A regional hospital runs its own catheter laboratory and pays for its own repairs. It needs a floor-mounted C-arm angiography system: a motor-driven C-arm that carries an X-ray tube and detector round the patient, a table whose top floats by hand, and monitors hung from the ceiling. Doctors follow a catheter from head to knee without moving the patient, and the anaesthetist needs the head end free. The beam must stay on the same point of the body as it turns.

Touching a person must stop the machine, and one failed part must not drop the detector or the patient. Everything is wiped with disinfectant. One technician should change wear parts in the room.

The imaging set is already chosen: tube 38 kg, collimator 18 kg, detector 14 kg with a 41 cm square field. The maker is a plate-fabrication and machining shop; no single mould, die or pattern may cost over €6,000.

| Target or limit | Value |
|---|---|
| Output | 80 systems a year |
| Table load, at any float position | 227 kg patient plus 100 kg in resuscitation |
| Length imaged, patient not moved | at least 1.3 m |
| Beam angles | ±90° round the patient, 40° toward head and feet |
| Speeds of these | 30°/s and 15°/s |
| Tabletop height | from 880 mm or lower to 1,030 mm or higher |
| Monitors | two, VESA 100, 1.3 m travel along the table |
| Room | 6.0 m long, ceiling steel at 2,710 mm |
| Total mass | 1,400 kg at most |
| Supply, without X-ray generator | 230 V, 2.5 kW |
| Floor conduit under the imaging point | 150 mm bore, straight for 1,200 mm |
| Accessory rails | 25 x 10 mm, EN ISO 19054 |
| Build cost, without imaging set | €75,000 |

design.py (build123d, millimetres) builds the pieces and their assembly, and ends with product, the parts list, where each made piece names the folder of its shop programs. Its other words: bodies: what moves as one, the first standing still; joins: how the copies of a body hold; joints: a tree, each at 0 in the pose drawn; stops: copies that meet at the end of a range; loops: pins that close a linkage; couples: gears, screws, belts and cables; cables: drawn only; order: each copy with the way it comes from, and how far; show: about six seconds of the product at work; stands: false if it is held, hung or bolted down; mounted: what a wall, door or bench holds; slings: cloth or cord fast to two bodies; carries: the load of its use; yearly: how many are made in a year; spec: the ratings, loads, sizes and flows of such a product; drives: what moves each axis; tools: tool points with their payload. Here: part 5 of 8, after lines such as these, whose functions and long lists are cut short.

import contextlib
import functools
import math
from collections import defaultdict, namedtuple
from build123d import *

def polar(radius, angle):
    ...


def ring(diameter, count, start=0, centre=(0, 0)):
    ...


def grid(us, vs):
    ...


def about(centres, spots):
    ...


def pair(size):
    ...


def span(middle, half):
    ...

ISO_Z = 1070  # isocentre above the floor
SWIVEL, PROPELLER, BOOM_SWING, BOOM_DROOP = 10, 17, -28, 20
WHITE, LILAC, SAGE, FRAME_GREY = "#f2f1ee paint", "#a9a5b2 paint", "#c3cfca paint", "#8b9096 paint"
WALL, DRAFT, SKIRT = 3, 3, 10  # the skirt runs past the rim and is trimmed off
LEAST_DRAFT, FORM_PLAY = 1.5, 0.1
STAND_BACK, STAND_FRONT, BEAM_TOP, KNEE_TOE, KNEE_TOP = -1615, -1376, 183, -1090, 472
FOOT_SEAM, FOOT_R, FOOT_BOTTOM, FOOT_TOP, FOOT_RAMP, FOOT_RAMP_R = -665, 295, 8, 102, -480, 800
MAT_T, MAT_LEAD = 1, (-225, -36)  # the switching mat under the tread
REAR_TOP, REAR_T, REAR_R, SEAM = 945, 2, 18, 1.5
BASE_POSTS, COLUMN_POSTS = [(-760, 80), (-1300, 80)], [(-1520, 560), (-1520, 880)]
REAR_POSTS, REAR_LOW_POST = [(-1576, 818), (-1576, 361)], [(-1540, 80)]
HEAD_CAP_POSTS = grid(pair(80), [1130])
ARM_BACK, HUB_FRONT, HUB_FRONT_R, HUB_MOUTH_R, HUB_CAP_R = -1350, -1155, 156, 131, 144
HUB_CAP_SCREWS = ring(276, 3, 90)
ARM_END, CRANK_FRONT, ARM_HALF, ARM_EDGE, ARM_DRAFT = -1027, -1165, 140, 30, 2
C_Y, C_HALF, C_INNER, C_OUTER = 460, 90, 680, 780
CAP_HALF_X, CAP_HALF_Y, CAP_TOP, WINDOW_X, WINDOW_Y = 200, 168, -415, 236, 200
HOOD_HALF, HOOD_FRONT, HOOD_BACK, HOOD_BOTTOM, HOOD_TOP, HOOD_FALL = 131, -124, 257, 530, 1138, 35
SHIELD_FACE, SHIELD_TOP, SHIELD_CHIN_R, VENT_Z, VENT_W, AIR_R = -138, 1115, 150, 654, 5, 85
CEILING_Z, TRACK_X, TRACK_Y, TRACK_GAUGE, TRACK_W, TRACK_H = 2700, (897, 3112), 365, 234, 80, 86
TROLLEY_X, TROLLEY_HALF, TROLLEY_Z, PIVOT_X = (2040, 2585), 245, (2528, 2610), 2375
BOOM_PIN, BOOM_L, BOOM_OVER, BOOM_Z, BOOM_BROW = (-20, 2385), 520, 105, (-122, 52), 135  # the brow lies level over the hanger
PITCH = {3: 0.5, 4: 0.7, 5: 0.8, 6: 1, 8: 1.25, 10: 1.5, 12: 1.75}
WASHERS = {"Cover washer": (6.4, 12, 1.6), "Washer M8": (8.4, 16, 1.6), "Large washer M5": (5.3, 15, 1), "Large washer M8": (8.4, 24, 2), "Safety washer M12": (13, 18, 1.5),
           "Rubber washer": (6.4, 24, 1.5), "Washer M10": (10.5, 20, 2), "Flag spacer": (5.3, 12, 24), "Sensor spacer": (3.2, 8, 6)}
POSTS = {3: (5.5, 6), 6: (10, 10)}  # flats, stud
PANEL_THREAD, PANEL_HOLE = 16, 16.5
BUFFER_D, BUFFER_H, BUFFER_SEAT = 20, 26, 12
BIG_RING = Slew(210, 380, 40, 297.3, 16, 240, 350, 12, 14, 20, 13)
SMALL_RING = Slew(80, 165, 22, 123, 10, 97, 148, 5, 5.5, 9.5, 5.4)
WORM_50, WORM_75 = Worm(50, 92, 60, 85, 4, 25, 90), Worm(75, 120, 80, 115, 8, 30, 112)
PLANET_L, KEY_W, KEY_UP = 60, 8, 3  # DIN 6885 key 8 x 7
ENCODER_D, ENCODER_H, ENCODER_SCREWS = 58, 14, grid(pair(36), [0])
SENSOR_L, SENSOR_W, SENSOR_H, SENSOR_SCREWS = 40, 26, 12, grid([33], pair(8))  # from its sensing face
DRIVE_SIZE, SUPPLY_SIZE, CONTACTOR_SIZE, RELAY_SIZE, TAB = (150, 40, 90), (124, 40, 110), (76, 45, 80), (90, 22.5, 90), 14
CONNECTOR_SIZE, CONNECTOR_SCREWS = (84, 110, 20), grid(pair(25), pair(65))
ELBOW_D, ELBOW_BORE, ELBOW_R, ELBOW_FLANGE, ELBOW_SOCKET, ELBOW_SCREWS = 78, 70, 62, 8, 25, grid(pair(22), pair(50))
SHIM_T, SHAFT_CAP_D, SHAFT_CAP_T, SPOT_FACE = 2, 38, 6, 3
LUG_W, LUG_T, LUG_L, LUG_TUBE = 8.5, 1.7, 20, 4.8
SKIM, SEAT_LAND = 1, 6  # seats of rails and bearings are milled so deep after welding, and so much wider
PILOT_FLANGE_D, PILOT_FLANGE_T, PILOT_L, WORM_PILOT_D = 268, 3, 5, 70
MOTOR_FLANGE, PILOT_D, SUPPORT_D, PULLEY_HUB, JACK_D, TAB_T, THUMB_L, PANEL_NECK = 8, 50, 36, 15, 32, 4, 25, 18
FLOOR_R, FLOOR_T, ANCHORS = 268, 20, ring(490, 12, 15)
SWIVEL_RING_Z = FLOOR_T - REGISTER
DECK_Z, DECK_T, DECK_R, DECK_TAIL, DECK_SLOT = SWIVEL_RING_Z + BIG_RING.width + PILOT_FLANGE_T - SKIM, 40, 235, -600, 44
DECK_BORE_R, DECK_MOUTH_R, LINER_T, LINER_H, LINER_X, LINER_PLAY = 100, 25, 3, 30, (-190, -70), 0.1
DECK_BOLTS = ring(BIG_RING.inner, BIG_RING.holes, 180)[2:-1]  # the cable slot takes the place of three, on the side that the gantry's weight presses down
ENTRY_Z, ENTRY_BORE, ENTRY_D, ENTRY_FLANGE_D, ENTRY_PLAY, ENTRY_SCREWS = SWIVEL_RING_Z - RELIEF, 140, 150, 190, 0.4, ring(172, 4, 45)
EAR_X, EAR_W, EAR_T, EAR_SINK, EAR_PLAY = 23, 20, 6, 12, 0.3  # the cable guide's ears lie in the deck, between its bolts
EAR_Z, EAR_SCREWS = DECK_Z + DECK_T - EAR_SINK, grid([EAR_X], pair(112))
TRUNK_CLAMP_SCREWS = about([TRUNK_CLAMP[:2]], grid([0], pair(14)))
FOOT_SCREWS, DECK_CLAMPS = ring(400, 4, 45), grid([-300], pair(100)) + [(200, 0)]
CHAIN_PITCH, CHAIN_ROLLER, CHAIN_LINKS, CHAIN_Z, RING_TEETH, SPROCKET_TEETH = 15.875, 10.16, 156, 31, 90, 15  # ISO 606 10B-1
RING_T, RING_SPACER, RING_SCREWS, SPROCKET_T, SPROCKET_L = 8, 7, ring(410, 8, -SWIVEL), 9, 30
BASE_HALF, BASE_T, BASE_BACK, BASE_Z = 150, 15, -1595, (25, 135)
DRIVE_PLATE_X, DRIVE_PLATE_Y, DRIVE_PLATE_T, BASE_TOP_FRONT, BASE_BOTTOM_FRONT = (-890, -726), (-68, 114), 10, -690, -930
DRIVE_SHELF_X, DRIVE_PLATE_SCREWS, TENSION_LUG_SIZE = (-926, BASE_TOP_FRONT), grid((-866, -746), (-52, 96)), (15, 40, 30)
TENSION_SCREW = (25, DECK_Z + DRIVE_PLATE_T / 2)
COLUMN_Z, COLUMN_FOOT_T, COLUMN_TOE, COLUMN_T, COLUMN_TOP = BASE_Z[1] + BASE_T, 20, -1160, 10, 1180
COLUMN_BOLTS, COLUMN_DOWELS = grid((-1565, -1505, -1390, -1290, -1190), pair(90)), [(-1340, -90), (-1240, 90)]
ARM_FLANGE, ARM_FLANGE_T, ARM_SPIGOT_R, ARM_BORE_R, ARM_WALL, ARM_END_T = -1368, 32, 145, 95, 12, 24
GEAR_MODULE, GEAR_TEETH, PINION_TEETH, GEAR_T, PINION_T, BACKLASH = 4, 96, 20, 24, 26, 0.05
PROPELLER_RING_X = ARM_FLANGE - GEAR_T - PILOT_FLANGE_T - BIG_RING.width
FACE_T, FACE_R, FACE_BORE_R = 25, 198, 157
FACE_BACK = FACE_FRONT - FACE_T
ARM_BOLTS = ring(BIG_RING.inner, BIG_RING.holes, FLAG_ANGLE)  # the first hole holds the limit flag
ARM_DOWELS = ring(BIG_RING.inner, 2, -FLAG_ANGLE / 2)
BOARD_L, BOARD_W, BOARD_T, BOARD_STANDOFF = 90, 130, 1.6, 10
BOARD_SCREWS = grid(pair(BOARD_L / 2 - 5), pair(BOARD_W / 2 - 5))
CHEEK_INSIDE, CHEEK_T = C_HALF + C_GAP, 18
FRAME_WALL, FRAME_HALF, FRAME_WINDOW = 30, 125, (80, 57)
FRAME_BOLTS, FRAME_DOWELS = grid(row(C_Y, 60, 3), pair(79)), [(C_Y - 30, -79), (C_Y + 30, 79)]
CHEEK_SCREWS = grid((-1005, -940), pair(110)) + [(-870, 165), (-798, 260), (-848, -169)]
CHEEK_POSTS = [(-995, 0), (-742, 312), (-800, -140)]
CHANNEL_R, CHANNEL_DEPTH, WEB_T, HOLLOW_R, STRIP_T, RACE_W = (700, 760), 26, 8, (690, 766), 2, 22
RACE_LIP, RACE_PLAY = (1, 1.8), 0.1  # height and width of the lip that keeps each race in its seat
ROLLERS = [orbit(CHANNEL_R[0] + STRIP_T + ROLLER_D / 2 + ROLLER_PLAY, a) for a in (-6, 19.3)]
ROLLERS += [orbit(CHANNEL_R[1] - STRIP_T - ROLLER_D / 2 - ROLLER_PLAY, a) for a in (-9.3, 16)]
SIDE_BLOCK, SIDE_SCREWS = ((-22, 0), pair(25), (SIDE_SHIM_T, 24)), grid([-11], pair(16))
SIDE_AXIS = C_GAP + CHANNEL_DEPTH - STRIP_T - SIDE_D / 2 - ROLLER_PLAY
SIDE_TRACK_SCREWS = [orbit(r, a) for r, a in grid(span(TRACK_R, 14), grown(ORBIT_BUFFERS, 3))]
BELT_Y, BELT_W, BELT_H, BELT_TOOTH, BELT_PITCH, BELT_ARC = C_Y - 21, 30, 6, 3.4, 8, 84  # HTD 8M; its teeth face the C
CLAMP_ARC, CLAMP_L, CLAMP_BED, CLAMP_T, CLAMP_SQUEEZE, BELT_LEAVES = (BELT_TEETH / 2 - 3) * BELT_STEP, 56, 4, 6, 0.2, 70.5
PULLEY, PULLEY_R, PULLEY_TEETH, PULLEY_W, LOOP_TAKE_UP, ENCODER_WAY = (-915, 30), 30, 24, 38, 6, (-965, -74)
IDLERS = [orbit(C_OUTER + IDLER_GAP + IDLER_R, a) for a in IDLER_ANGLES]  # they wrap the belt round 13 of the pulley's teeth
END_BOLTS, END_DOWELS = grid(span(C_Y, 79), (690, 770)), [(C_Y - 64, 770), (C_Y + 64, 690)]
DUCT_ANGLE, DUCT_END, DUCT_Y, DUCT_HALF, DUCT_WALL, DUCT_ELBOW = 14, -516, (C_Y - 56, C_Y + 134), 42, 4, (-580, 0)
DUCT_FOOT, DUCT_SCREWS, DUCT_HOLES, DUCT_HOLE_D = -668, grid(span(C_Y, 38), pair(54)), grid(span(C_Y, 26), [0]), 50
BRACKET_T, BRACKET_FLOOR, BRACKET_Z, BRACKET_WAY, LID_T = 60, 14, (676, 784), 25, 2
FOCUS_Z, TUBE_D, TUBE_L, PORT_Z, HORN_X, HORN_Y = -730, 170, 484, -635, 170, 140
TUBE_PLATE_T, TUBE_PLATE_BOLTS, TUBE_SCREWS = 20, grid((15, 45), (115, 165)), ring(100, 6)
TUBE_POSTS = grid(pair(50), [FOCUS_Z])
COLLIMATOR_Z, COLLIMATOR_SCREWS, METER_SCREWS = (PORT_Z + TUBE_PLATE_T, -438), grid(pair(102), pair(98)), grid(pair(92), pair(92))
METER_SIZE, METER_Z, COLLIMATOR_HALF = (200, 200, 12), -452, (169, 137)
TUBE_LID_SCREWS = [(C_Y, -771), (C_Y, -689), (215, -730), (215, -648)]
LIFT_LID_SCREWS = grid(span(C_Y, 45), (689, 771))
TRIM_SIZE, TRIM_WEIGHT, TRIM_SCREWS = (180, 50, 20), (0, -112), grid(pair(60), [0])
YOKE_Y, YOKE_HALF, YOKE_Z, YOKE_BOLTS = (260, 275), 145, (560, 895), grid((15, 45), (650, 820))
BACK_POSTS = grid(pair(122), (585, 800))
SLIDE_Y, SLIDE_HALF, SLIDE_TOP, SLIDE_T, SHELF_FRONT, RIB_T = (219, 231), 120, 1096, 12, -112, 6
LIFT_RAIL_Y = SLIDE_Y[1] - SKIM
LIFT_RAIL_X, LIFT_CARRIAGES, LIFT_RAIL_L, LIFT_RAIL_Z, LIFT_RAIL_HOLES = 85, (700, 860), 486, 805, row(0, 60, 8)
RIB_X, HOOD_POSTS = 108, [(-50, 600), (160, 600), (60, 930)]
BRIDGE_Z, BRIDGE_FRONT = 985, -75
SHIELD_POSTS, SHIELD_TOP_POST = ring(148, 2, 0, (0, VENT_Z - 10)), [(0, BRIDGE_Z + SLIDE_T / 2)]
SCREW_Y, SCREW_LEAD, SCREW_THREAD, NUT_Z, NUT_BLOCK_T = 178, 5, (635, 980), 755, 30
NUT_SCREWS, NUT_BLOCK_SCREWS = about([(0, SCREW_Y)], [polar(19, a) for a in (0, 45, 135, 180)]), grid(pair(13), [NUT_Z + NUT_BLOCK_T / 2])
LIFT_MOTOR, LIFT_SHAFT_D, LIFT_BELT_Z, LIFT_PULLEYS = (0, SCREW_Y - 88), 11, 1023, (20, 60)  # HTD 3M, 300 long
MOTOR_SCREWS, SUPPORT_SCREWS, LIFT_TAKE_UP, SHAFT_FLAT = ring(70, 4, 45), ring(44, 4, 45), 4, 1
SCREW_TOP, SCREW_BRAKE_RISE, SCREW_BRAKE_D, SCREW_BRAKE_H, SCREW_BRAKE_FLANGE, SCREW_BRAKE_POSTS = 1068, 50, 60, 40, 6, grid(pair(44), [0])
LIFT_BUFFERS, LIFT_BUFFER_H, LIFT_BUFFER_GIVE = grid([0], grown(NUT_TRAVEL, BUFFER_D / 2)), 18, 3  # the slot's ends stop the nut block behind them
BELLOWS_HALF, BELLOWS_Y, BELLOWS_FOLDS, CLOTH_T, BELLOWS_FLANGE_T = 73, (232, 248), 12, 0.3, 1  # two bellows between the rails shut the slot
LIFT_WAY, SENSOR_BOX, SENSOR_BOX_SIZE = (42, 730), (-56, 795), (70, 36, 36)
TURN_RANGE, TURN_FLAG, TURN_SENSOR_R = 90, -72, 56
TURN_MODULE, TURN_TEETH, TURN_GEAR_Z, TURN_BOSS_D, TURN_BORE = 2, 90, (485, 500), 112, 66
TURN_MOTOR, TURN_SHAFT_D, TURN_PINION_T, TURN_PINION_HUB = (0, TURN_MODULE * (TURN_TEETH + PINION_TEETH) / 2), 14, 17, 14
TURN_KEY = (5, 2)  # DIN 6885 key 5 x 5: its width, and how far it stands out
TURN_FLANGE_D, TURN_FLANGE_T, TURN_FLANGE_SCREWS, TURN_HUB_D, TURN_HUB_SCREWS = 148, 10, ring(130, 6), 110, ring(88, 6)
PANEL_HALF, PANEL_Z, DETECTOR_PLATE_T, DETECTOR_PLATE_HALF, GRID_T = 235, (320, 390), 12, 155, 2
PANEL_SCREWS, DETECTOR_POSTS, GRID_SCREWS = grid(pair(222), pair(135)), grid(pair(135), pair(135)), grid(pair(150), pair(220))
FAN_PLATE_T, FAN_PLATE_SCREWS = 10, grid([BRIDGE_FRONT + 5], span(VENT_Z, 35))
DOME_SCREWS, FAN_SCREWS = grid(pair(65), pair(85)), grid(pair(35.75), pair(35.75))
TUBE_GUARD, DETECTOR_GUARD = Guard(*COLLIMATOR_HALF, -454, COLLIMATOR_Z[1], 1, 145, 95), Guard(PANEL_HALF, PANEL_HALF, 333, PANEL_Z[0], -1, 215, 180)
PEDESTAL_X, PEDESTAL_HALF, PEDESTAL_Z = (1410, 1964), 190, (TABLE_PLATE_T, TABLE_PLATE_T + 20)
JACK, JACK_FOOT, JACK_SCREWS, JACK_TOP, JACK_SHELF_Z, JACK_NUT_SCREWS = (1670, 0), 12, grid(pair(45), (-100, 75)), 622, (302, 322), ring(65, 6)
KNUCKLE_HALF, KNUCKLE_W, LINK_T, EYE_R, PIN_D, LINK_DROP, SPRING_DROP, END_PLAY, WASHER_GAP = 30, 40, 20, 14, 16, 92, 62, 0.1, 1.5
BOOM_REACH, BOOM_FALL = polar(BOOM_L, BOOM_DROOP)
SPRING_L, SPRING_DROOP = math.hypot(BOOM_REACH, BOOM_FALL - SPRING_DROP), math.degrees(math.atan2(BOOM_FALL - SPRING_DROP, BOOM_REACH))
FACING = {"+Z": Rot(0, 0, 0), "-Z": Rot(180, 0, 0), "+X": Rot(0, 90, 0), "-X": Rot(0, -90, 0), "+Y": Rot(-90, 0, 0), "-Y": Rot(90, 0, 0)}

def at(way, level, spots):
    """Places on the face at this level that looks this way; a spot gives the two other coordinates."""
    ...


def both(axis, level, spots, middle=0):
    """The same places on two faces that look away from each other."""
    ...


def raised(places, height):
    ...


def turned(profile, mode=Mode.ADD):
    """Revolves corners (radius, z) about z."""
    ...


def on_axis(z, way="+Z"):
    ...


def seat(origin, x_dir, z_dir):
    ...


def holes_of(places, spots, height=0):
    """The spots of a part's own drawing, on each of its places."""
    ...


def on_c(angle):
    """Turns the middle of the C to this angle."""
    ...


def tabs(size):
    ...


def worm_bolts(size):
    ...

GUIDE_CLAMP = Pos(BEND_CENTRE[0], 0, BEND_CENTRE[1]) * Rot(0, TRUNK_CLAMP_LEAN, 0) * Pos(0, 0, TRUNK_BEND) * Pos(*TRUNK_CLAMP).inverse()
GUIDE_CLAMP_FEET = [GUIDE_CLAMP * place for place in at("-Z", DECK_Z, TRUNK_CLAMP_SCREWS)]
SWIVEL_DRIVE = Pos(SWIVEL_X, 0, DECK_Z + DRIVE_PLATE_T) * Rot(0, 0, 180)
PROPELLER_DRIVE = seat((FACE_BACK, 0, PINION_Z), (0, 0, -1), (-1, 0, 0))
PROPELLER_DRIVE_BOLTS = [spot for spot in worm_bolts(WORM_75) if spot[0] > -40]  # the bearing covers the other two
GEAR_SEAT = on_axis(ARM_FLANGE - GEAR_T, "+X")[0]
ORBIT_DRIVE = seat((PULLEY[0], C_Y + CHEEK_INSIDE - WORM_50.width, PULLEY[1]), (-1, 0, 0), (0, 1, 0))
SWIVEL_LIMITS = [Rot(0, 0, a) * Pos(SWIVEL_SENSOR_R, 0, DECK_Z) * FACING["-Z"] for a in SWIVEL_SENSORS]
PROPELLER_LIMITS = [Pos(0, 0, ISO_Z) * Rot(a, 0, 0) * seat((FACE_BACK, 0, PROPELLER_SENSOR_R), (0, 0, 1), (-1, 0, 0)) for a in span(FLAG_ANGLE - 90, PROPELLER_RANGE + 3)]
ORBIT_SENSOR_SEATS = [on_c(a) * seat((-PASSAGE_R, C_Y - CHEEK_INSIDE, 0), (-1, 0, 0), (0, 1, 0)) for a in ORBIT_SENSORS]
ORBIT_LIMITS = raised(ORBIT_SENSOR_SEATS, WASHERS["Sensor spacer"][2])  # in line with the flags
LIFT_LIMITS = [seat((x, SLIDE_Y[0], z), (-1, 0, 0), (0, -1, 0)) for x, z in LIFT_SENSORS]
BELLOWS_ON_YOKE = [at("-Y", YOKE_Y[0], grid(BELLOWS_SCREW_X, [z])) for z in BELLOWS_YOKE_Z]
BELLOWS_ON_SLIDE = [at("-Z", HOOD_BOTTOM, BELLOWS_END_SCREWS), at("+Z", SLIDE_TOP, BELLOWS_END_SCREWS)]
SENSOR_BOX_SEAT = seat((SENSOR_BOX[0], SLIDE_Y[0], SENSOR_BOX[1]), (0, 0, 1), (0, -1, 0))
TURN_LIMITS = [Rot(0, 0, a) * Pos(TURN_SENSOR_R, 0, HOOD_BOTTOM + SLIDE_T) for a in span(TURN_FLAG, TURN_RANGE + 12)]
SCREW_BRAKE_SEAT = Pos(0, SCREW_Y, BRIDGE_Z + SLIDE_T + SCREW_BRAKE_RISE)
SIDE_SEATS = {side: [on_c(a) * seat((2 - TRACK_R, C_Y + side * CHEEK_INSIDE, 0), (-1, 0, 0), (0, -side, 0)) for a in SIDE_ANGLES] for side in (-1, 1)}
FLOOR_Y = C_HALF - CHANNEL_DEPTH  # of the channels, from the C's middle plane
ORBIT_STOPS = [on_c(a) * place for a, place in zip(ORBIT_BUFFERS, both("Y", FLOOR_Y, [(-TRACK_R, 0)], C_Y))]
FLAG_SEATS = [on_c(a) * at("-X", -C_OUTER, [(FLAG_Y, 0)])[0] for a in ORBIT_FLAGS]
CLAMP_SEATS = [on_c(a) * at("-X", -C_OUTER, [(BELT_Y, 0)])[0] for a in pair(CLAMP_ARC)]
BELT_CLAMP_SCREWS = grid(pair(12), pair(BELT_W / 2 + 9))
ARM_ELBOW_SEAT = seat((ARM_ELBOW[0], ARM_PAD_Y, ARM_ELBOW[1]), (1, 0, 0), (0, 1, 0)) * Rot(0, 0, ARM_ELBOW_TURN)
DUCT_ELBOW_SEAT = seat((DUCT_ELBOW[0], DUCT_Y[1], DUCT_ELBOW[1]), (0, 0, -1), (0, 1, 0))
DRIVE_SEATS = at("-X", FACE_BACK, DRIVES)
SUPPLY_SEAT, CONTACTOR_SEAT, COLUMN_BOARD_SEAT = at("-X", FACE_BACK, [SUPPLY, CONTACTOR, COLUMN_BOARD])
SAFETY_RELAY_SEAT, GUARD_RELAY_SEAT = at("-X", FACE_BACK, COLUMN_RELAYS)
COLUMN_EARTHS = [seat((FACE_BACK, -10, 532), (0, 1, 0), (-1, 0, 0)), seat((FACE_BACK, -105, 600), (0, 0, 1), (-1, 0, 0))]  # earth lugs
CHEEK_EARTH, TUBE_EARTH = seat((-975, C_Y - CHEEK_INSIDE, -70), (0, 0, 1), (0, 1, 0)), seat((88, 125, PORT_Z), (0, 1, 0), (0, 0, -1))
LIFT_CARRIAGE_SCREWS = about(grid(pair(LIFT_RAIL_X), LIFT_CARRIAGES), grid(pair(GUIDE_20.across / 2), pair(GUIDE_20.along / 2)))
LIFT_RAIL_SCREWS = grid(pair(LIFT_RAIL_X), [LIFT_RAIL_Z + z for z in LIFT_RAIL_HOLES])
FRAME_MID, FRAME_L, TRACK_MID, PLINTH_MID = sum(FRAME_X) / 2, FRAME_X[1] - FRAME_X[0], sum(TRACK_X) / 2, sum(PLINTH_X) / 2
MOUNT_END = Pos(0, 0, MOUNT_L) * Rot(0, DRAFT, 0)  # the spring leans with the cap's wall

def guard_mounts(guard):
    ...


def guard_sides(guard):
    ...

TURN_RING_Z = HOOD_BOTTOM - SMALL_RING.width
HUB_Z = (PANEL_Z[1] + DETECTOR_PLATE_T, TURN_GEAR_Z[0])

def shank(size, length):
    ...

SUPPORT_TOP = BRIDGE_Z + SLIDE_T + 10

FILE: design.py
CONTROL_HEADS = {
    "pan knob": [(14, 0), (14, 10), (32, 14, 4), (32, 42, 14), (0, 42)],
    "joystick": [(15, 0), (13, 8), (4, 18), (4, 34), (10, 38, 3), (10, 56, 8), (0, 56)],
    "button": [(10, 0), (10, 3), (7, 3), (7, 6, 1), (0, 6)],
    "stop": [(11, 0), (11, 10), (16, 10), (16, 21, 6), (0, 21)],
    "socket": [(11, 0), (11, 20, 4), (0, 20)],
}


def make_panel_part(head):  # lever and plunger are drawn in one with the case
    """A control or socket with an M16 neck; the panel's face lies at z = 0."""
    with BuildPart() as part:
        turned(shank(PANEL_THREAD, PANEL_NECK) + [(PANEL_THREAD / 2, 0)] + CONTROL_HEADS[head])
    return part.part



Link = namedtuple("Link", "body frame")
HOME = Location()
FLOOR = Link("floor", HOME)
STAND = Link("stand", Rot(0, 0, SWIVEL))
PIVOT = Link("floor", STAND.frame)
ARM = Link("arm", STAND.frame * Pos(0, 0, ISO_Z) * Rot(PROPELLER, 0, 0))
BOW, SLIDE, DETECTOR = (Link(body, ARM.frame) for body in ("C", "slide", "detector"))
SWIVEL_SHAFT = Link("swivel shaft", STAND.frame * SWIVEL_DRIVE)
PROPELLER_SHAFT = Link("propeller shaft", STAND.frame * PROPELLER_DRIVE * Rot(0, 0, (180 + PROPELLER * GEAR_TEETH) / PINION_TEETH))
ORBIT_SHAFT = Link("orbit shaft", ARM.frame * ORBIT_DRIVE)
ELBOW = Link("hose elbow", ARM.frame * ARM_ELBOW_SEAT)
LIFT_SCREW = Link("lift screw", ARM.frame * Pos(0, SCREW_Y, 0))
LIFT_SHAFT = Link("lift shaft", ARM.frame * Pos(*LIFT_MOTOR))
TURN_SHAFT = Link("turn shaft", ARM.frame * Pos(*TURN_MOTOR))
RAM, SADDLE, TOP = (Link(body, HOME) for body in ("ram", "saddle", "tabletop"))
JACK_SEAT = Pos(*JACK, PEDESTAL_Z[1] + JACK_FOOT)
JACK_SCREW = Link("jack screw", JACK_SEAT)
TRACK = Link("floor", Pos(TRACK_MID, TRACK_Y, 0))
TROLLEY = Link("trolley", Pos(0, TRACK_Y, 0))
TURRET = Link("turret", TROLLEY.frame * Pos(PIVOT_X, 0, 0) * Rot(0, 0, BOOM_SWING))
FORK = Link("turret", TURRET.frame * Pos(BOOM_PIN[0], 0, BOOM_PIN[1]))
BOOM = Link("boom", FORK.frame * Rot(0, BOOM_DROOP, 0))
BOOM_LINK = Link("boom link", FORK.frame * Pos(0, 0, -LINK_DROP) * Rot(0, BOOM_DROOP, 0))
SPRING_ROD = Link("spring rod", FORK.frame * Pos(0, 0, -SPRING_DROP) * Rot(0, SPRING_DROOP, 0))
SPRING_TUBE = Link("spring tube", SPRING_ROD.frame)
HANGER = Link("monitors", FORK.frame * Pos(BOOM_REACH, 0, -BOOM_FALL))
MAST = Link("monitors", TURRET.frame * Pos(BOOM_PIN[0] + BOOM_REACH, 0, 0))
ABOUT_FACE = Rot(0, 0, 180)


# ======== The fitter's words: each places copies, and notes their body and their step

PLACES, BODIES, JOINS, STANDARD, BENCHES = defaultdict(list), defaultdict(list), [], {}, [[]]
CAP, BUTTON, SUNK, GRUB = ("Cap screw", "ISO4762"), ("Button screw", "ISO7380"), ("Countersunk screw", "ISO10642"), ("Set screw", "ISO4026")
HEXAGON = ("Hexagon screw", "ISO4017")  # threaded up to its head


def point(link, spot):
    return [round(v, 4) for v in (link.frame * Pos(*spot)).position]


def heading(link, way):
    """A direction of the link, by its name or as a vector."""
    tip = (FACING[way] * Pos(0, 0, 1)).position if isinstance(way, str) else Vector(way)
    return [round(v, 7) for v in (link.frame * Pos(tip)).position - link.frame.position]


def some(link, piece, places=(HOME,)):
    names = [f"{piece}-{len(PLACES[piece]) + k + 1}" for k in range(len(places))]
    PLACES[piece] += [link.frame * place for place in places]
    BODIES[link.body] += names
    return names


def put(link, names, way="+Z", travel=100):
    """way: where the copies come from, or their moves from the place outward."""
    if isinstance(way, list):
        BENCHES[-1].append({"put": names, "path": [heading(link, move) for move in way]})
    else:
        BENCHES[-1].append({"put": names, "from": heading(link, way), "travel": travel})
    return names


def join(names, other, how):
    JOINS.extend([name, other, how] for name in names)


def fit(link, piece, way="+Z", travel=100, places=(HOME,), **joined):
    names = put(link, some(link, piece, places), way, travel)
    for how, other in joined.items():
        join(names, other, how)
    return names


def insert(link, pieces, places, travel, then=(), **joined):
    """Copies that go in along their own axis; several pieces make one unit. then: further moves on the way out."""
    ways = defaultdict(list)
    for place in places:
        ways[tuple(heading(Link("", place), "+Z"))].append(place)
    names = []
    for way, alike in ways.items():
        names += put(link, [name for piece in pieces.split(" + ") for name in some(link, piece, alike)], [Vector(way) * travel, *then] if then else way, travel)
    for how, other in joined.items():
        join(names, other, how)
    return names


def lay(link, piece, place=HOME):
    BENCHES[-1].append({"put": some(link, piece, [place]), "in_place": "wound"})  # a chain or belt is laid round its wheels


def slide_round(link, piece, place, **joined):
    """A strip that is pushed into its seat from the C's end."""
    fit(link, piece, "+X", 60, [place], **joined)
    BENCHES[-1][-1]["turn"] = {"at": point(link, (0, C_Y, 0)), "axis": heading(link, "+Y"), "angle": 180}


@contextlib.contextmanager
def aside(group, link, way="+Z", travel=100):
    """Builds a group on the bench, then puts it in."""
    BENCHES.append([])
    yield
    steps = BENCHES.pop()
    BENCHES[-1].append({"group": group, "steps": steps})
    put(link, ["@" + group], way, travel)


def threads(places, size, depth, male=False, pitch=None):
    return [{"male": male, "d": size, "pitch": pitch or PITCH[size], "from": point(Link("", place), (0, 0, 0)), "to": point(Link("", place), (0, 0, -depth))} for place in places]


def screws(link, kind, size, length, places, travel=0, then=(), finish="zinc steel"):
    piece = f"{kind[0]} M{size}x{length}"
    STANDARD[piece] = {"bought": f"{kind[1]} M{size}x{length}", "finish": finish}
    return insert(link, piece, places, travel or length + 2, then)


def posts(link, length, places, size=6):
    """Screws in standoffs, and gives the places at their tops."""
    (flats, stud), piece = POSTS[size], f"Standoff M{size}x{length}"
    STANDARD[piece] = {"bought": f"male-female hexagon standoff M{size} x {length} + {stud}, {flats} across flats, brass", "material": "brass", "finish": "brass",
                       "threads": threads(on_axis(-1.5 * PITCH[size]), size, stud - 1.5 * PITCH[size], True) + threads(on_axis(length), size, 2 * size)}
    insert(link, piece, places, stud + 2)
    return raised(places, length)


def washers(link, piece, places):
    """Lays washers, and gives the places on top of them."""
    insert(link, piece, places, 15)
    return raised(places, WASHERS[piece][2])


def dowels(link, size, places, piece):
    """Presses in a round and a diamond pin; the lands lie across the line between the two."""
    first, second = places
    line = (second.inverse() * first).position
    second *= Rot(0, 0, math.degrees(math.atan2(line.Y, line.X)))
    return insert(link, f"Dowel {size}x30", [first], 30, press=piece) + insert(link, f"Diamond pin {size}x30", [second], 30, press=piece)


def cover_screws(link, places, wall=WALL + FORM_PLAY, length=12):
    """Screws and washers in the covers' colour; the places lie under the wall."""
    screws(link, BUTTON, 6, length, washers(link, "Cover washer", raised(places, wall)), finish=WHITE)


def cover(link, piece, way, travel, post_length, seats, place=HOME, **wall):
    tops = posts(link, post_length, seats)
    fit(link, piece, way, travel, [place])
    cover_screws(link, tops, **wall)


def sensors(link, places, then=(), length=20):
    insert(link, "Limit sensor", places, 20, then)
    screws(link, CAP, 3, length, holes_of(places, SENSOR_SCREWS, SENSOR_H), 30 if then else 0, then)


def earth(link, places):
    """Earth wires have screws of their own, on spots that are masked from the coat."""
    insert(link, "Earth lug", places, 20)
    screws(link, CAP, 5, 10, raised(places, LUG_T))


def modules(link, piece, size, places):
    insert(link, piece, places, 150)
    screws(link, CAP, 4, 12, holes_of(places, tabs(size), TAB_T))


def board(link, place):
    tops = posts(link, BOARD_STANDOFF, holes_of([place], BOARD_SCREWS), 3)
    insert(link, "Input board", raised([place], BOARD_STANDOFF), 150)
    screws(link, CAP, 3, 6, raised(tops, BOARD_T))


def connector(link, place):
    insert(link, "Base connector", [place], 40)
    screws(link, CAP, 5, 12, holes_of([place], CONNECTOR_SCREWS, TAB_T))


def encoder(link, place, length=12):
    insert(link, "Output encoder", [place], 30)
    screws(link, CAP, 4, length, holes_of([place], ENCODER_SCREWS, TAB_T))


def buffers(link, places, length=20, then=(), piece="Buffer", size=6):
    names = insert(link, piece, places, 70, then)
    screws(link, CAP, size, length, raised(places, BUFFER_SEAT), 70, then)
    return names


def heavy_buffers(link, places, length=30, then=()):
    return buffers(link, places, length, then, "Heavy buffer", 10)


def guard_parts(link, guard, case, wall=WALL + FORM_PLAY):
    """Strips and springs stay on the case when the cap comes off; gives the places of the cap's four screws."""
    insert(link, "Contact strip", at("+Z" if guard.up > 0 else "-Z", guard.face, grid(pair(guard.strip_x), [0])), 30, glue=case)
    insert(link, "Side strip", guard_sides(guard), 30, glue=case)
    insert(link, "Cap mount", guard_mounts(guard), 30)
    return raised([mount * MOUNT_END for mount in guard_mounts(guard)], wall)


def worm_motor(size, planet=0, turn=0):
    return at("+X", size.reach + planet, [(-size.centres, size.width / 2)])[0] * Rot(0, 0, turn)


def keyed(shaft, wheel, hub):
    """A wheel on an output shaft, drawn against the collar by a cap."""
    fit(shaft, wheel, "-Z", 50, on_axis(-hub[1]))
    insert(shaft, "Shaft cap", on_axis(-hub[1], "-Z"), 20)
    screws(shaft, SUNK, 8, 25, on_axis(-hub[1] - SHAFT_CAP_T, "-Z"))


def followers(link, places, plate):
    names = insert(link, "Cam follower stud + Cam follower ring", places, 40)
    insert(link, "Thin nut M16", [place * FACING["-Z"] for place in raised(places, -plate)], 25)
    return names


def panel_parts(link, piece, places, panel):
    names = insert(link, piece, places, 30)
    insert(link, "Thin nut M16", [place * FACING["-Z"] for place in raised(places, -panel)], 25)
    return names


# ======== Building the stand

SWIVEL_HUB = tuple(DECK_Z + DRIVE_PLATE_T - CHAIN_Z + SPROCKET_T / 2 - z for z in (SPROCKET_L, 0))
PROPELLER_HUB = span(ARM_FLANGE - GEAR_T / 2 - FACE_BACK, PINION_T / 2)
ORBIT_HUB = span(C_Y + CHEEK_INSIDE - WORM_50.width - BELT_Y, PULLEY_W / 2)
SWIVEL_MOTOR, PROPELLER_MOTOR = SWIVEL_DRIVE * worm_motor(WORM_50, PLANET_L, 90), PROPELLER_DRIVE * worm_motor(WORM_75, 0, 90)
ORBIT_MOTOR, JACK_MOTOR = ORBIT_DRIVE * worm_motor(WORM_50), JACK_SEAT * worm_motor(WORM_50, 0, 180)
LIFT_MOTOR_SEAT, TURN_MOTOR_SEAT = at("-Z", BRIDGE_Z, [LIFT_MOTOR])[0] * Rot(0, 0, 90), Pos(*TURN_MOTOR, HOOD_BOTTOM + SLIDE_T) * Rot(0, 0, -90)


def build_pivot():
    fit(PIVOT, "Floor plate")
    fit(PIVOT, "Cable entry", travel=40)
    screws(PIVOT, CAP, 5, 12, at("+Z", ENTRY_Z + TAB_T, ENTRY_SCREWS))
    put(PIVOT, some(PIVOT, "Large outer ring", on_axis(SWIVEL_RING_Z)) + some(STAND, "Large inner ring", on_axis(SWIVEL_RING_Z)))
    screws(PIVOT, CAP, 12, 45, washers(PIVOT, "Safety washer M12", at("+Z", SWIVEL_RING_Z + BIG_RING.width - BIG_RING.sink, ring(BIG_RING.outer, BIG_RING.holes))))
    fit(PIVOT, "Sprocket spacer", places=at("+Z", FLOOR_T, RING_SCREWS))
    fit(PIVOT, "Ring sprocket", places=on_axis(FLOOR_T + RING_SPACER))
    flag, *others = at("+Z", FLOOR_T + RING_SPACER + RING_T, RING_SCREWS)
    for height in (0, RING_SPACER):
        fit(PIVOT, "Sprocket spacer", places=raised([flag], height))
    screws(PIVOT, CAP, 8, 45, raised([flag], 2 * RING_SPACER))  # its head trips the limit sensors
    screws(PIVOT, BUTTON, 8, 30, others)
    fit(STAND, "Pilot ring", places=on_axis(DECK_Z + SKIM - PILOT_FLANGE_T / 2))

def build_base():
    with aside("base", STAND):
        fit(STAND, "Deck")
        for way, y in zip(("-Y", "+Y"), pair(BASE_HALF - BASE_T / 2)):
            fit(STAND, "Base side", way, places=[Pos(0, y, 0)], weld="Deck-1")
        for plate, way in (("Base bottom", "-Z"), ("Drive shelf", "+Z"), ("Base top", "+Z")):
            join(fit(STAND, plate, way, weld="Base side-1"), "Base side-2", "weld")
        fit(STAND, "Tension lug", "+X", 40, weld="Drive shelf-1")
        sensors(STAND, SWIVEL_LIMITS)
        fit(STAND, "Cable clamp", [(0, 80, 0), (0, 0, 120)])
        screws(STAND, CAP, 6, 20, at("-Z", DECK_Z - DRIVE_PLATE_T, TRUNK_CLAMP_SCREWS))
    screws(STAND, CAP, 12, 50, at("+Z", DECK_Z + DECK_T - BIG_RING.sink, DECK_BOLTS))
    fit(STAND, "Cable liner", places=[Pos(0, 0, DECK_Z + DECK_T - 2 - LINER_H / 2) * Rot(turn, 0, 0) for turn in (0, 180)], glue="Deck-1")
    with aside("cable guide", STAND, travel=200):
        fit(STAND, "Cable guide")
        insert(STAND, "Cable clamp", [GUIDE_CLAMP], 80)
        cover_screws(STAND, GUIDE_CLAMP_FEET, EAR_T, 16)
    cover_screws(STAND, at("+Z", EAR_Z, EAR_SCREWS), EAR_T, 16)
    with aside("swivel drive", STAND, travel=150):
        fit(STAND, "Drive plate")
        put(STAND, some(STAND, "Swivel gearbox", [SWIVEL_DRIVE]) + some(STAND, "Swivel motor", [SWIVEL_MOTOR]) + some(SWIVEL_SHAFT, "Swivel output shaft"))
        screws(STAND, CAP, 8, 25, [SWIVEL_DRIVE * place for place in at("-Z", -DRIVE_PLATE_T, worm_bolts(WORM_50))])
        keyed(SWIVEL_SHAFT, "Drive sprocket", SWIVEL_HUB)
        encoder(STAND, SWIVEL_DRIVE * Pos(0, 0, WORM_50.width))
    lay(STAND, "Chain", Pos(0, 0, CHAIN_Z))
    screws(STAND, HEXAGON, 8, 60, at("+X", DRIVE_PLATE_X[1] + 60, [TENSION_SCREW]))
    screws(STAND, CAP, 10, 25, washers(STAND, "Washer M10", at("+Z", DECK_Z + DRIVE_PLATE_T, DRIVE_PLATE_SCREWS)))
    fit(STAND, "Foot cover", travel=200)
    fit(STAND, "Tread mat", places=on_axis(FOOT_TOP))  # the C's lower end passes close over the tread, so a foot on it stops the gantry
    fit(STAND, "Tread disc", places=on_axis(FOOT_TOP + MAT_T))
    screws(STAND, SUNK, 4, 16, at("+Z", FOOT_TOP + MAT_T + WALL, FOOT_SCREWS))


def build_column():
    dowels(STAND, 10, at("+Z", COLUMN_Z - 14, COLUMN_DOWELS), "Base top-1")
    with aside("column", STAND):
        fit(STAND, "Column foot")
        fit(STAND, "Column face", weld="Column foot-1")
        flanks = [Pos(0, y, 0) for y in pair(BASE_HALF - COLUMN_T / 2)]
        join(fit(STAND, "Column side", "-X", 200, flanks, weld="Column foot-1"), "Column face-1", "weld")
        join(fit(STAND, "Column knee", "+X", 300, flanks, weld="Column foot-1"), "Column face-1", "weld")
        join(fit(STAND, "Column tie", "-X", weld="Column side-1"), "Column side-2", "weld")
    screws(STAND, CAP, 12, 35, at("+Z", COLUMN_Z + COLUMN_FOOT_T, COLUMN_BOLTS))
    put(STAND, some(STAND, "Large outer ring", at("+X", PROPELLER_RING_X, [(0, ISO_Z)])) + some(ARM, "Large inner ring", on_axis(PROPELLER_RING_X, "+X")), "+X")
    screws(STAND, CAP, 12, 45, at("+X", PROPELLER_RING_X + BIG_RING.width - BIG_RING.sink, ring(BIG_RING.outer, BIG_RING.holes, 0, (0, ISO_Z))))
    insert(ARM, "Limit flag", at("-X", FACE_BACK - SENSOR_H, ARM_BOLTS[:1]), 65)
    insert(ARM, "Nut M12", at("-X", PROPELLER_RING_X, ARM_BOLTS[:1]), 65)
    sensors(STAND, PROPELLER_LIMITS)
    earth(STAND, COLUMN_EARTHS)
    put(STAND, some(STAND, "Propeller gearbox", [PROPELLER_DRIVE]) + some(STAND, "Propeller motor", [PROPELLER_MOTOR]) + some(PROPELLER_SHAFT, "Propeller output shaft"), "-X", 250)
    screws(STAND, CAP, 8, 40, [PROPELLER_DRIVE * place for place in at("-Z", -FACE_T, PROPELLER_DRIVE_BOLTS)])
    keyed(PROPELLER_SHAFT, "Propeller pinion", PROPELLER_HUB)
    encoder(STAND, PROPELLER_DRIVE * Pos(0, 0, WORM_75.width))
    modules(STAND, "Servo drive", DRIVE_SIZE, DRIVE_SEATS)
    modules(STAND, "Power supply", SUPPLY_SIZE, [SUPPLY_SEAT])
    modules(STAND, "Contactor", CONTACTOR_SIZE, [CONTACTOR_SEAT])
    modules(STAND, "Safety relay", RELAY_SIZE, [SAFETY_RELAY_SEAT])
    modules(STAND, "Guard relay", RELAY_SIZE, [GUARD_RELAY_SEAT])
    board(STAND, COLUMN_BOARD_SEAT)


def build_arm():
    fit(ARM, "Pilot ring", "+X", places=raised([GEAR_SEAT], -PILOT_FLANGE_T / 2))
    with aside("geared arm", ARM, "+X"):
        fit(ARM, "Arm", "+X")
        pins = dowels(ARM, 10, [place * FACING["-Z"] for place in holes_of([GEAR_SEAT], ARM_DOWELS, GEAR_T + 15)], "Arm-1")
        join(pins[:1], fit(ARM, "Propeller gear", "-X", places=[GEAR_SEAT])[0], "press")
    screws(ARM, CAP, 12, 80, at("+X", ARM_FLANGE + ARM_FLANGE_T - SPOT_FACE, ARM_BOLTS[1:]))
    fit(ARM, "Hub cap", "+X", 30, [Pos(HUB_FRONT, 0, 0)])
    screws(ARM, BUTTON, 4, 12, at("+X", HUB_FRONT + WALL, HUB_CAP_SCREWS), finish=WHITE)
    put(ARM, some(ARM, "Elbow socket", [ARM_ELBOW_SEAT]) + some(ELBOW, "Swivel elbow"), "+Y", 30)
    screws(ARM, CAP, 5, 16, holes_of([ARM_ELBOW_SEAT], ELBOW_SCREWS, ELBOW_FLANGE - 1))


def close_stand():
    rear = posts(STAND, 20, both("Y", BASE_HALF, REAR_POSTS + REAR_LOW_POST))
    fit(STAND, "Rear panel", "-X", 200)
    cover_screws(STAND, rear, REAR_T)
    for piece, way, y in zip(("Stand cover near", "Stand cover far"), ("-Y", "+Y"), pair(BASE_HALF)):
        cover(STAND, piece, way, 220, 20, at(way, y, BASE_POSTS + COLUMN_POSTS))
    cover(STAND, "Head cap", "-X", 80, 70, at("-X", BASE_BACK, HEAD_CAP_POSTS), at("-X", STAND_BACK, [(0, ISO_Z)])[0])


# ======== Building the carriage and the C

def dress_cheek(side):
    """Puts the rollers on a cheek."""
    followers(ARM, at("-Y" if side > 0 else "+Y", C_Y + side * CHEEK_INSIDE, ROLLERS), CHEEK_T)
    insert(ARM, "Roller shim", SIDE_SEATS[side], 30)
    insert(ARM, "Roller block", SIDE_SEATS[side], 30)
    screws(ARM, CAP, 6, 35, [place * FACING["-Z"] for place in holes_of(SIDE_SEATS[side], SIDE_SCREWS, -CHEEK_T)])
    insert(ARM, "Side roller stud + Side roller ring", [place * at("+X", 0, [(0, SIDE_AXIS)])[0] for place in SIDE_SEATS[side]], 25)


def build_bow():
    fit(BOW, "C beam")
    for way, side in (("-Y", -1), ("+Y", 1)):
        fit(BOW, "Side track", way, 40, [Pos(0, C_Y + side * (FLOOR_Y + STRIP_T / 2), 0)], glue="C beam-1")
        for strip in ("Inner race", "Outer race"):
            slide_round(BOW, strip, Pos(0, C_Y + side * (C_HALF - RACE_LIP[1] - RACE_PLAY - RACE_W / 2), 0), glue="C beam-1")
    screws(BOW, BUTTON, 4, 10, both("Y", FLOOR_Y + STRIP_T, SIDE_TRACK_SCREWS, C_Y))
    buffers(BOW, raised(ORBIT_STOPS, STRIP_T), 25)
    screws(BOW, CAP, 5, 10, FLAG_SEATS)  # their heads trip the limit sensors
    insert(BOW, "Belt clamp", CLAMP_SEATS, 20)
    lay(BOW, "Orbit belt")
    plates = raised(CLAMP_SEATS, CLAMP_BED + BELT_H - CLAMP_SQUEEZE)
    insert(BOW, "Belt plate", plates, 20)
    screws(BOW, BUTTON, 6, 30, holes_of(plates, BELT_CLAMP_SCREWS, CLAMP_T))
    duct = Link(BOW.body, BOW.frame * on_c(DUCT_ANGLE))
    fit(duct, "Hose duct", "+X")
    cover_screws(duct, at("+X", DUCT_FOOT, DUCT_SCREWS), 0, 25)
    insert(duct, "Threaded insert", holes_of([DUCT_ELBOW_SEAT], ELBOW_SCREWS), 15, press="Hose duct-1")  # knurled, and melted in
    insert(duct, "Hose elbow", [DUCT_ELBOW_SEAT], 30)
    screws(duct, CAP, 5, 16, holes_of([DUCT_ELBOW_SEAT], ELBOW_SCREWS, ELBOW_FLANGE - 1))


def build_carriage():
    near, far = span(C_Y, CHEEK_INSIDE + CHEEK_T)
    dowels(ARM, 10, at("+X", ARM_END - 15, FRAME_DOWELS), "Arm-1")
    fit(ARM, "Carriage frame", "+X")
    screws(ARM, CAP, 12, 50, at("+X", ARM_END + FRAME_WALL - SPOT_FACE, FRAME_BOLTS))
    with aside("drive cheek", ARM, "+X", 400):
        fit(ARM, "Cheek far")
        dress_cheek(1)
        put(ARM, some(ARM, "Orbit gearbox", [ORBIT_DRIVE]) + some(ARM, "Orbit motor", [ORBIT_MOTOR]) + some(ORBIT_SHAFT, "Orbit output shaft"), "-Y")
        screws(ARM, CAP, 8, 30, washers(ARM, "Washer M8", holes_of([ORBIT_DRIVE], worm_bolts(WORM_50), WORM_50.width + CHEEK_T)))
        encoder(ARM, ORBIT_DRIVE * Pos(0, 0, WORM_50.width + CHEEK_T), 30)
        keyed(ORBIT_SHAFT, "Orbit pulley", ORBIT_HUB)
        fit(ARM, "Idler pin", "-Y", 200, at("+Y", C_Y - CHEEK_INSIDE, IDLERS))
        screws(ARM, CAP, 10, 35, at("+Y", far, IDLERS))
        put(ARM, some(ARM, "Idler hub", at("+Y", BELT_Y, IDLERS)) + some(ARM, "Idler roller", at("+Y", BELT_Y, IDLERS)), "-Y")
        fit(ARM, "Idler spacer", "-Y", places=at("+Y", C_Y - CHEEK_INSIDE, IDLERS))
    screws(ARM, CAP, 10, 35, at("+Y", far, CHEEK_SCREWS))
    with aside("C", BOW, "-Y", 200):
        build_bow()
    lay(ARM, "Orbit belt bight")  # the gearbox shifts in its slots to tension the belt
    with aside("near cheek", ARM, "-Y"):
        fit(ARM, "Cheek near")
        dress_cheek(-1)
        washers(ARM, "Sensor spacer", holes_of(ORBIT_SENSOR_SEATS, SENSOR_SCREWS))
        sensors(ARM, ORBIT_LIMITS, length=25)
        earth(ARM, [CHEEK_EARTH])
    screws(ARM, CAP, 10, 35, at("-Y", near, CHEEK_SCREWS))
    screws(ARM, CAP, 10, 35, at("-Y", near, IDLERS))
    cover(ARM, "Carriage cover near", "-Y", 150, 25, at("-Y", near, CHEEK_POSTS))
    cover(ARM, "Carriage cover far", "+Y", 150, 25, at("+Y", far, CHEEK_POSTS))


def build_tube_end():
    for up in (-1, 1):
        dowels(BOW, 8, at("+X", -15, [(y, up * z) for y, z in END_DOWELS]), "C beam-1")
    with aside("tube end", BOW, "+X"):
        fit(BOW, "X-ray tube")
        fit(BOW, "Tube plate")
        screws(BOW, CAP, 8, 25, at("+Z", COLLIMATOR_Z[0] - 9, TUBE_SCREWS))
        weight = at("-Z", PORT_Z, [TRIM_WEIGHT])
        fit(BOW, "Trim weight", "-Y", places=weight)
        screws(BOW, CAP, 8, 35, holes_of(weight, TRIM_SCREWS, TRIM_SIZE[2]))
        earth(BOW, [TUBE_EARTH])
        fit(BOW, "Tube bracket", "+Y")
        screws(BOW, CAP, 10, 25, at("+Z", COLLIMATOR_Z[0] - 11, TUBE_PLATE_BOLTS))
        fit(BOW, "Collimator")
        screws(BOW, CAP, 6, 30, at("-Z", PORT_Z, COLLIMATOR_SCREWS))
    screws(BOW, CAP, 10, 50, at("+X", BRACKET_T / 2, [(y, -z) for y, z in END_BOLTS]))
    fit(BOW, "Tube lid", "+X")
    screws(BOW, BUTTON, 4, 10, at("+X", BRACKET_T + LID_T, TUBE_LID_SCREWS))
    fit(BOW, "Dose meter", places=on_axis(METER_Z))
    screws(BOW, CAP, 4, 20, at("+Z", METER_Z + METER_SIZE[2], METER_SCREWS))
    for piece, way, x in zip(("Tube cover left", "Tube cover right"), ("-X", "+X"), pair(TUBE_L / 2)):
        cover(BOW, piece, way, 300, 40, at(way, x, TUBE_POSTS))
    mounts = guard_parts(BOW, TUBE_GUARD, "Collimator-1", WALL + 3 * FORM_PLAY)
    with aside("tube cap", BOW):
        fit(BOW, "Tube cap")
        insert(BOW, "Beam window", on_axis(CAP_TOP - WALL, "-Z"), 80, glue="Tube cap-1")
    screws(BOW, BUTTON, 4, 12, mounts, finish=WHITE)


def build_slide():
    fit(SLIDE, "Slide back")
    fit(SLIDE, "Slide shelf", "-Y", weld="Slide back-1")
    ribs = fit(SLIDE, "Slide rib", "-Y", 350, [Pos(x, 0, 0) for x in pair(RIB_X - RIB_T / 2)], weld="Slide back-1")
    fit(SLIDE, "Slide bridge", weld="Slide back-1")
    join(ribs, "Slide shelf-1", "weld")
    join(ribs, "Slide bridge-1", "weld")
    rails, carriages = ([seat((x, LIFT_RAIL_Y, z), (0, 0, 1), (0, 1, 0)) for x, z in grid(pair(LIFT_RAIL_X), zs)] for zs in ([LIFT_RAIL_Z], LIFT_CARRIAGES))
    put(SLIDE, some(SLIDE, "Lift rail", rails) + some(BOW, "Lift carriage", carriages), "+Y")
    screws(SLIDE, CAP, 6, 20, at("-Y", SLIDE_Y[0], LIFT_RAIL_SCREWS))
    stops = buffers(SLIDE, at("-Y", SLIDE_Y[0], LIFT_BUFFERS), piece="Lift buffer")
    sensors(SLIDE, LIFT_LIMITS)
    modules(SLIDE, "Sensor box", SENSOR_BOX_SIZE, [SENSOR_BOX_SEAT])
    with aside("yoke", BOW, "+Y", 120):
        fit(BOW, "Yoke")
        fit(BOW, "Nut block", "-Y")
        screws(BOW, SUNK, 8, 30, at("+Y", YOKE_Y[1], NUT_BLOCK_SCREWS))
        fit(BOW, "Lift bracket", "+Y")
        screws(BOW, CAP, 10, 35, at("-Y", YOKE_Y[0], YOKE_BOLTS))
        fit(BOW, "Lower bellows", "-Y")
        fit(BOW, "Upper bellows", "-Y")
        screws(BOW, BUTTON, 4, 10, raised(sum(BELLOWS_ON_YOKE, []), BELLOWS_FLANGE_T))
    screws(BOW, CAP, 5, 20, at("+Y", YOKE_Y[1], LIFT_CARRIAGE_SCREWS))
    screws(SLIDE, BUTTON, 4, 10, raised(sum(BELLOWS_ON_SLIDE, []), BELLOWS_FLANGE_T))
    cover(BOW, "Lift back", "+Y", 320, 80, at("+Y", YOKE_Y[1], BACK_POSTS))
    return stops


def build_lift_drive():
    put(BOW, some(LIFT_SCREW, "Ball screw") + some(BOW, "Ball nut", [Pos(0, SCREW_Y, NUT_Z)]), [(0, 0, BRIDGE_Z - SCREW_TOP - 2), (0, -330, 0)])
    screws(BOW, CAP, 5, 20, at("-Z", NUT_Z - 10, NUT_SCREWS), 135, [(0, -330, 0)])
    put(SLIDE, some(SLIDE, "Screw support", [Pos(0, SCREW_Y, 0)]) + some(LIFT_SCREW, "Support inner rings", on_axis(SCREW_THREAD[1])))
    screws(SLIDE, CAP, 4, 16, at("+Z", SUPPORT_TOP - 4, about([(0, SCREW_Y)], SUPPORT_SCREWS)))
    fit(LIFT_SCREW, "Lock nut M12", places=on_axis(SUPPORT_TOP + 1))
    put(SLIDE, some(SLIDE, "Lift motor", [LIFT_MOTOR_SEAT]) + some(LIFT_SHAFT, "Lift motor shaft", on_axis(BRIDGE_Z, "-Z")), [(0, 0, -55), (0, -250, 0)])
    screws(SLIDE, CAP, 5, 30, holes_of([LIFT_MOTOR_SEAT], MOTOR_SCREWS, MOTOR_FLANGE), 160, [(0, -260, 0)])
    insert(SLIDE, "Lock nut M5", washers(SLIDE, "Large washer M5", at("+Z", BRIDGE_Z + SLIDE_T, about([LIFT_MOTOR], MOTOR_SCREWS))), 15)
    for shaft, pulley, bore in ((LIFT_SHAFT, "Motor pulley", LIFT_SHAFT_D), (LIFT_SCREW, "Screw pulley", 10)):
        fit(shaft, pulley, places=on_axis(LIFT_BELT_Z))
        screws(shaft, GRUB, 4, 6, at("+X", bore / 2 + 5, [(0, LIFT_BELT_Z + PULLEY_HUB - 4)]))
    lay(SLIDE, "Lift belt")
    tops = posts(SLIDE, SCREW_BRAKE_RISE, holes_of([SCREW_BRAKE_SEAT], SCREW_BRAKE_POSTS, -SCREW_BRAKE_RISE))
    put(SLIDE, some(SLIDE, "Screw brake", [SCREW_BRAKE_SEAT]) + some(LIFT_SCREW, "Brake hub", on_axis(SCREW_BRAKE_SEAT.position.Z)))
    screws(SLIDE, CAP, 6, 16, raised(tops, SCREW_BRAKE_FLANGE))


def build_detector():
    sensors(SLIDE, TURN_LIMITS, [(0, -280, 0)])
    put(SLIDE, some(SLIDE, "Turn motor", [TURN_MOTOR_SEAT]) + some(TURN_SHAFT, "Turn motor shaft", on_axis(HOOD_BOTTOM + SLIDE_T)), [(0, 0, 65), (0, -270, 0)])
    screws(SLIDE, CAP, 5, 16, holes_of([TURN_MOTOR_SEAT], MOTOR_SCREWS, MOTOR_FLANGE), 195, [(0, -280, 0)])
    fit(TURN_SHAFT, "Turn pinion", "-Z", places=on_axis(TURN_GEAR_Z[0] - 1))
    screws(TURN_SHAFT, GRUB, 4, 6, at("+X", TURN_SHAFT_D / 2 + TURN_KEY[1] + 6, [(0, TURN_GEAR_Z[0] - 1 + TURN_PINION_T + TURN_PINION_HUB / 2)]))
    with aside("fan", SLIDE, "-Y"):
        fit(SLIDE, "Fan plate")
        insert(SLIDE, "Fan", at("+Y", BRIDGE_FRONT + FAN_PLATE_T, [(0, VENT_Z)]), 30)
        screws(SLIDE, CAP, 4, 20, at("-Y", BRIDGE_FRONT, about([(0, VENT_Z)], FAN_SCREWS)))
    screws(SLIDE, CAP, 5, 16, both("X", RIB_X, FAN_PLATE_SCREWS))
    put(SLIDE, some(SLIDE, "Small outer ring", on_axis(HOOD_BOTTOM, "-Z")) + some(DETECTOR, "Small inner ring", on_axis(HOOD_BOTTOM, "-Z")), "-Z")
    screws(SLIDE, CAP, 5, 25, at("-Z", TURN_RING_Z + SMALL_RING.sink, ring(SMALL_RING.outer, SMALL_RING.holes)))
    flag = at("+Z", HOOD_BOTTOM, [polar(SMALL_RING.inner / 2, TURN_FLAG)])
    screws(DETECTOR, CAP, 5, 30, washers(DETECTOR, "Flag spacer", flag), then=[(0, -280, 0)])  # the spacer trips the limit sensors
    fit(SLIDE, "Dome", "-Z")
    cover_screws(SLIDE, at("-Z", HOOD_BOTTOM, DOME_SCREWS), WALL)
    fit(DETECTOR, "Turn gear", "-Z")
    screws(DETECTOR, CAP, 5, 30, at("-Z", TURN_GEAR_Z[0] + 6, ring(SMALL_RING.inner, SMALL_RING.holes)))
    fit(DETECTOR, "Turn hub", "-Z")
    screws(DETECTOR, CAP, 6, 20, at("-Z", HUB_Z[1] - TURN_FLANGE_T, TURN_FLANGE_SCREWS))
    with aside("detector plate", DETECTOR, "-Z"):
        fit(DETECTOR, "Detector plate")
        cover(DETECTOR, "Detector cover", "+Z", 100, 20, at("+Z", HUB_Z[0], DETECTOR_POSTS))
    screws(DETECTOR, SUNK, 6, 25, at("-Z", PANEL_Z[1], TURN_HUB_SCREWS))
    fit(DETECTOR, "Flat detector", "-Z")
    screws(DETECTOR, CAP, 6, 30, at("-Z", PANEL_Z[0] + 50, PANEL_SCREWS))
    fit(DETECTOR, "Scatter grid", "-Z", places=on_axis(PANEL_Z[0]))
    screws(DETECTOR, BUTTON, 4, 10, at("-Z", PANEL_Z[0] - GRID_T, GRID_SCREWS))
    mounts = guard_parts(DETECTOR, DETECTOR_GUARD, "Flat detector-1")
    fit(DETECTOR, "Detector cap", "-Z")
    screws(DETECTOR, BUTTON, 4, 12, mounts, finish=WHITE)


def build_detector_end():
    with aside("lift", BOW, "+X"):
        stops = build_slide()
        build_lift_drive()
        build_detector()
    screws(BOW, CAP, 10, 50, at("+X", BRACKET_T / 2, END_BOLTS))
    fit(BOW, "Lift lid", "+Y", 280)
    screws(BOW, BUTTON, 4, 10, at("+X", BRACKET_T + LID_T, LIFT_LID_SCREWS))
    for piece, way, x in zip(("Hood left", "Hood right"), ("-X", "+X"), pair(RIB_X)):
        cover(SLIDE, piece, way, 150, 20, at(way, x, HOOD_POSTS))
    cover(SLIDE, "Shield", "-Y", 30, 60, at("-Y", BRIDGE_FRONT, SHIELD_POSTS + SHIELD_TOP_POST))
    return stops
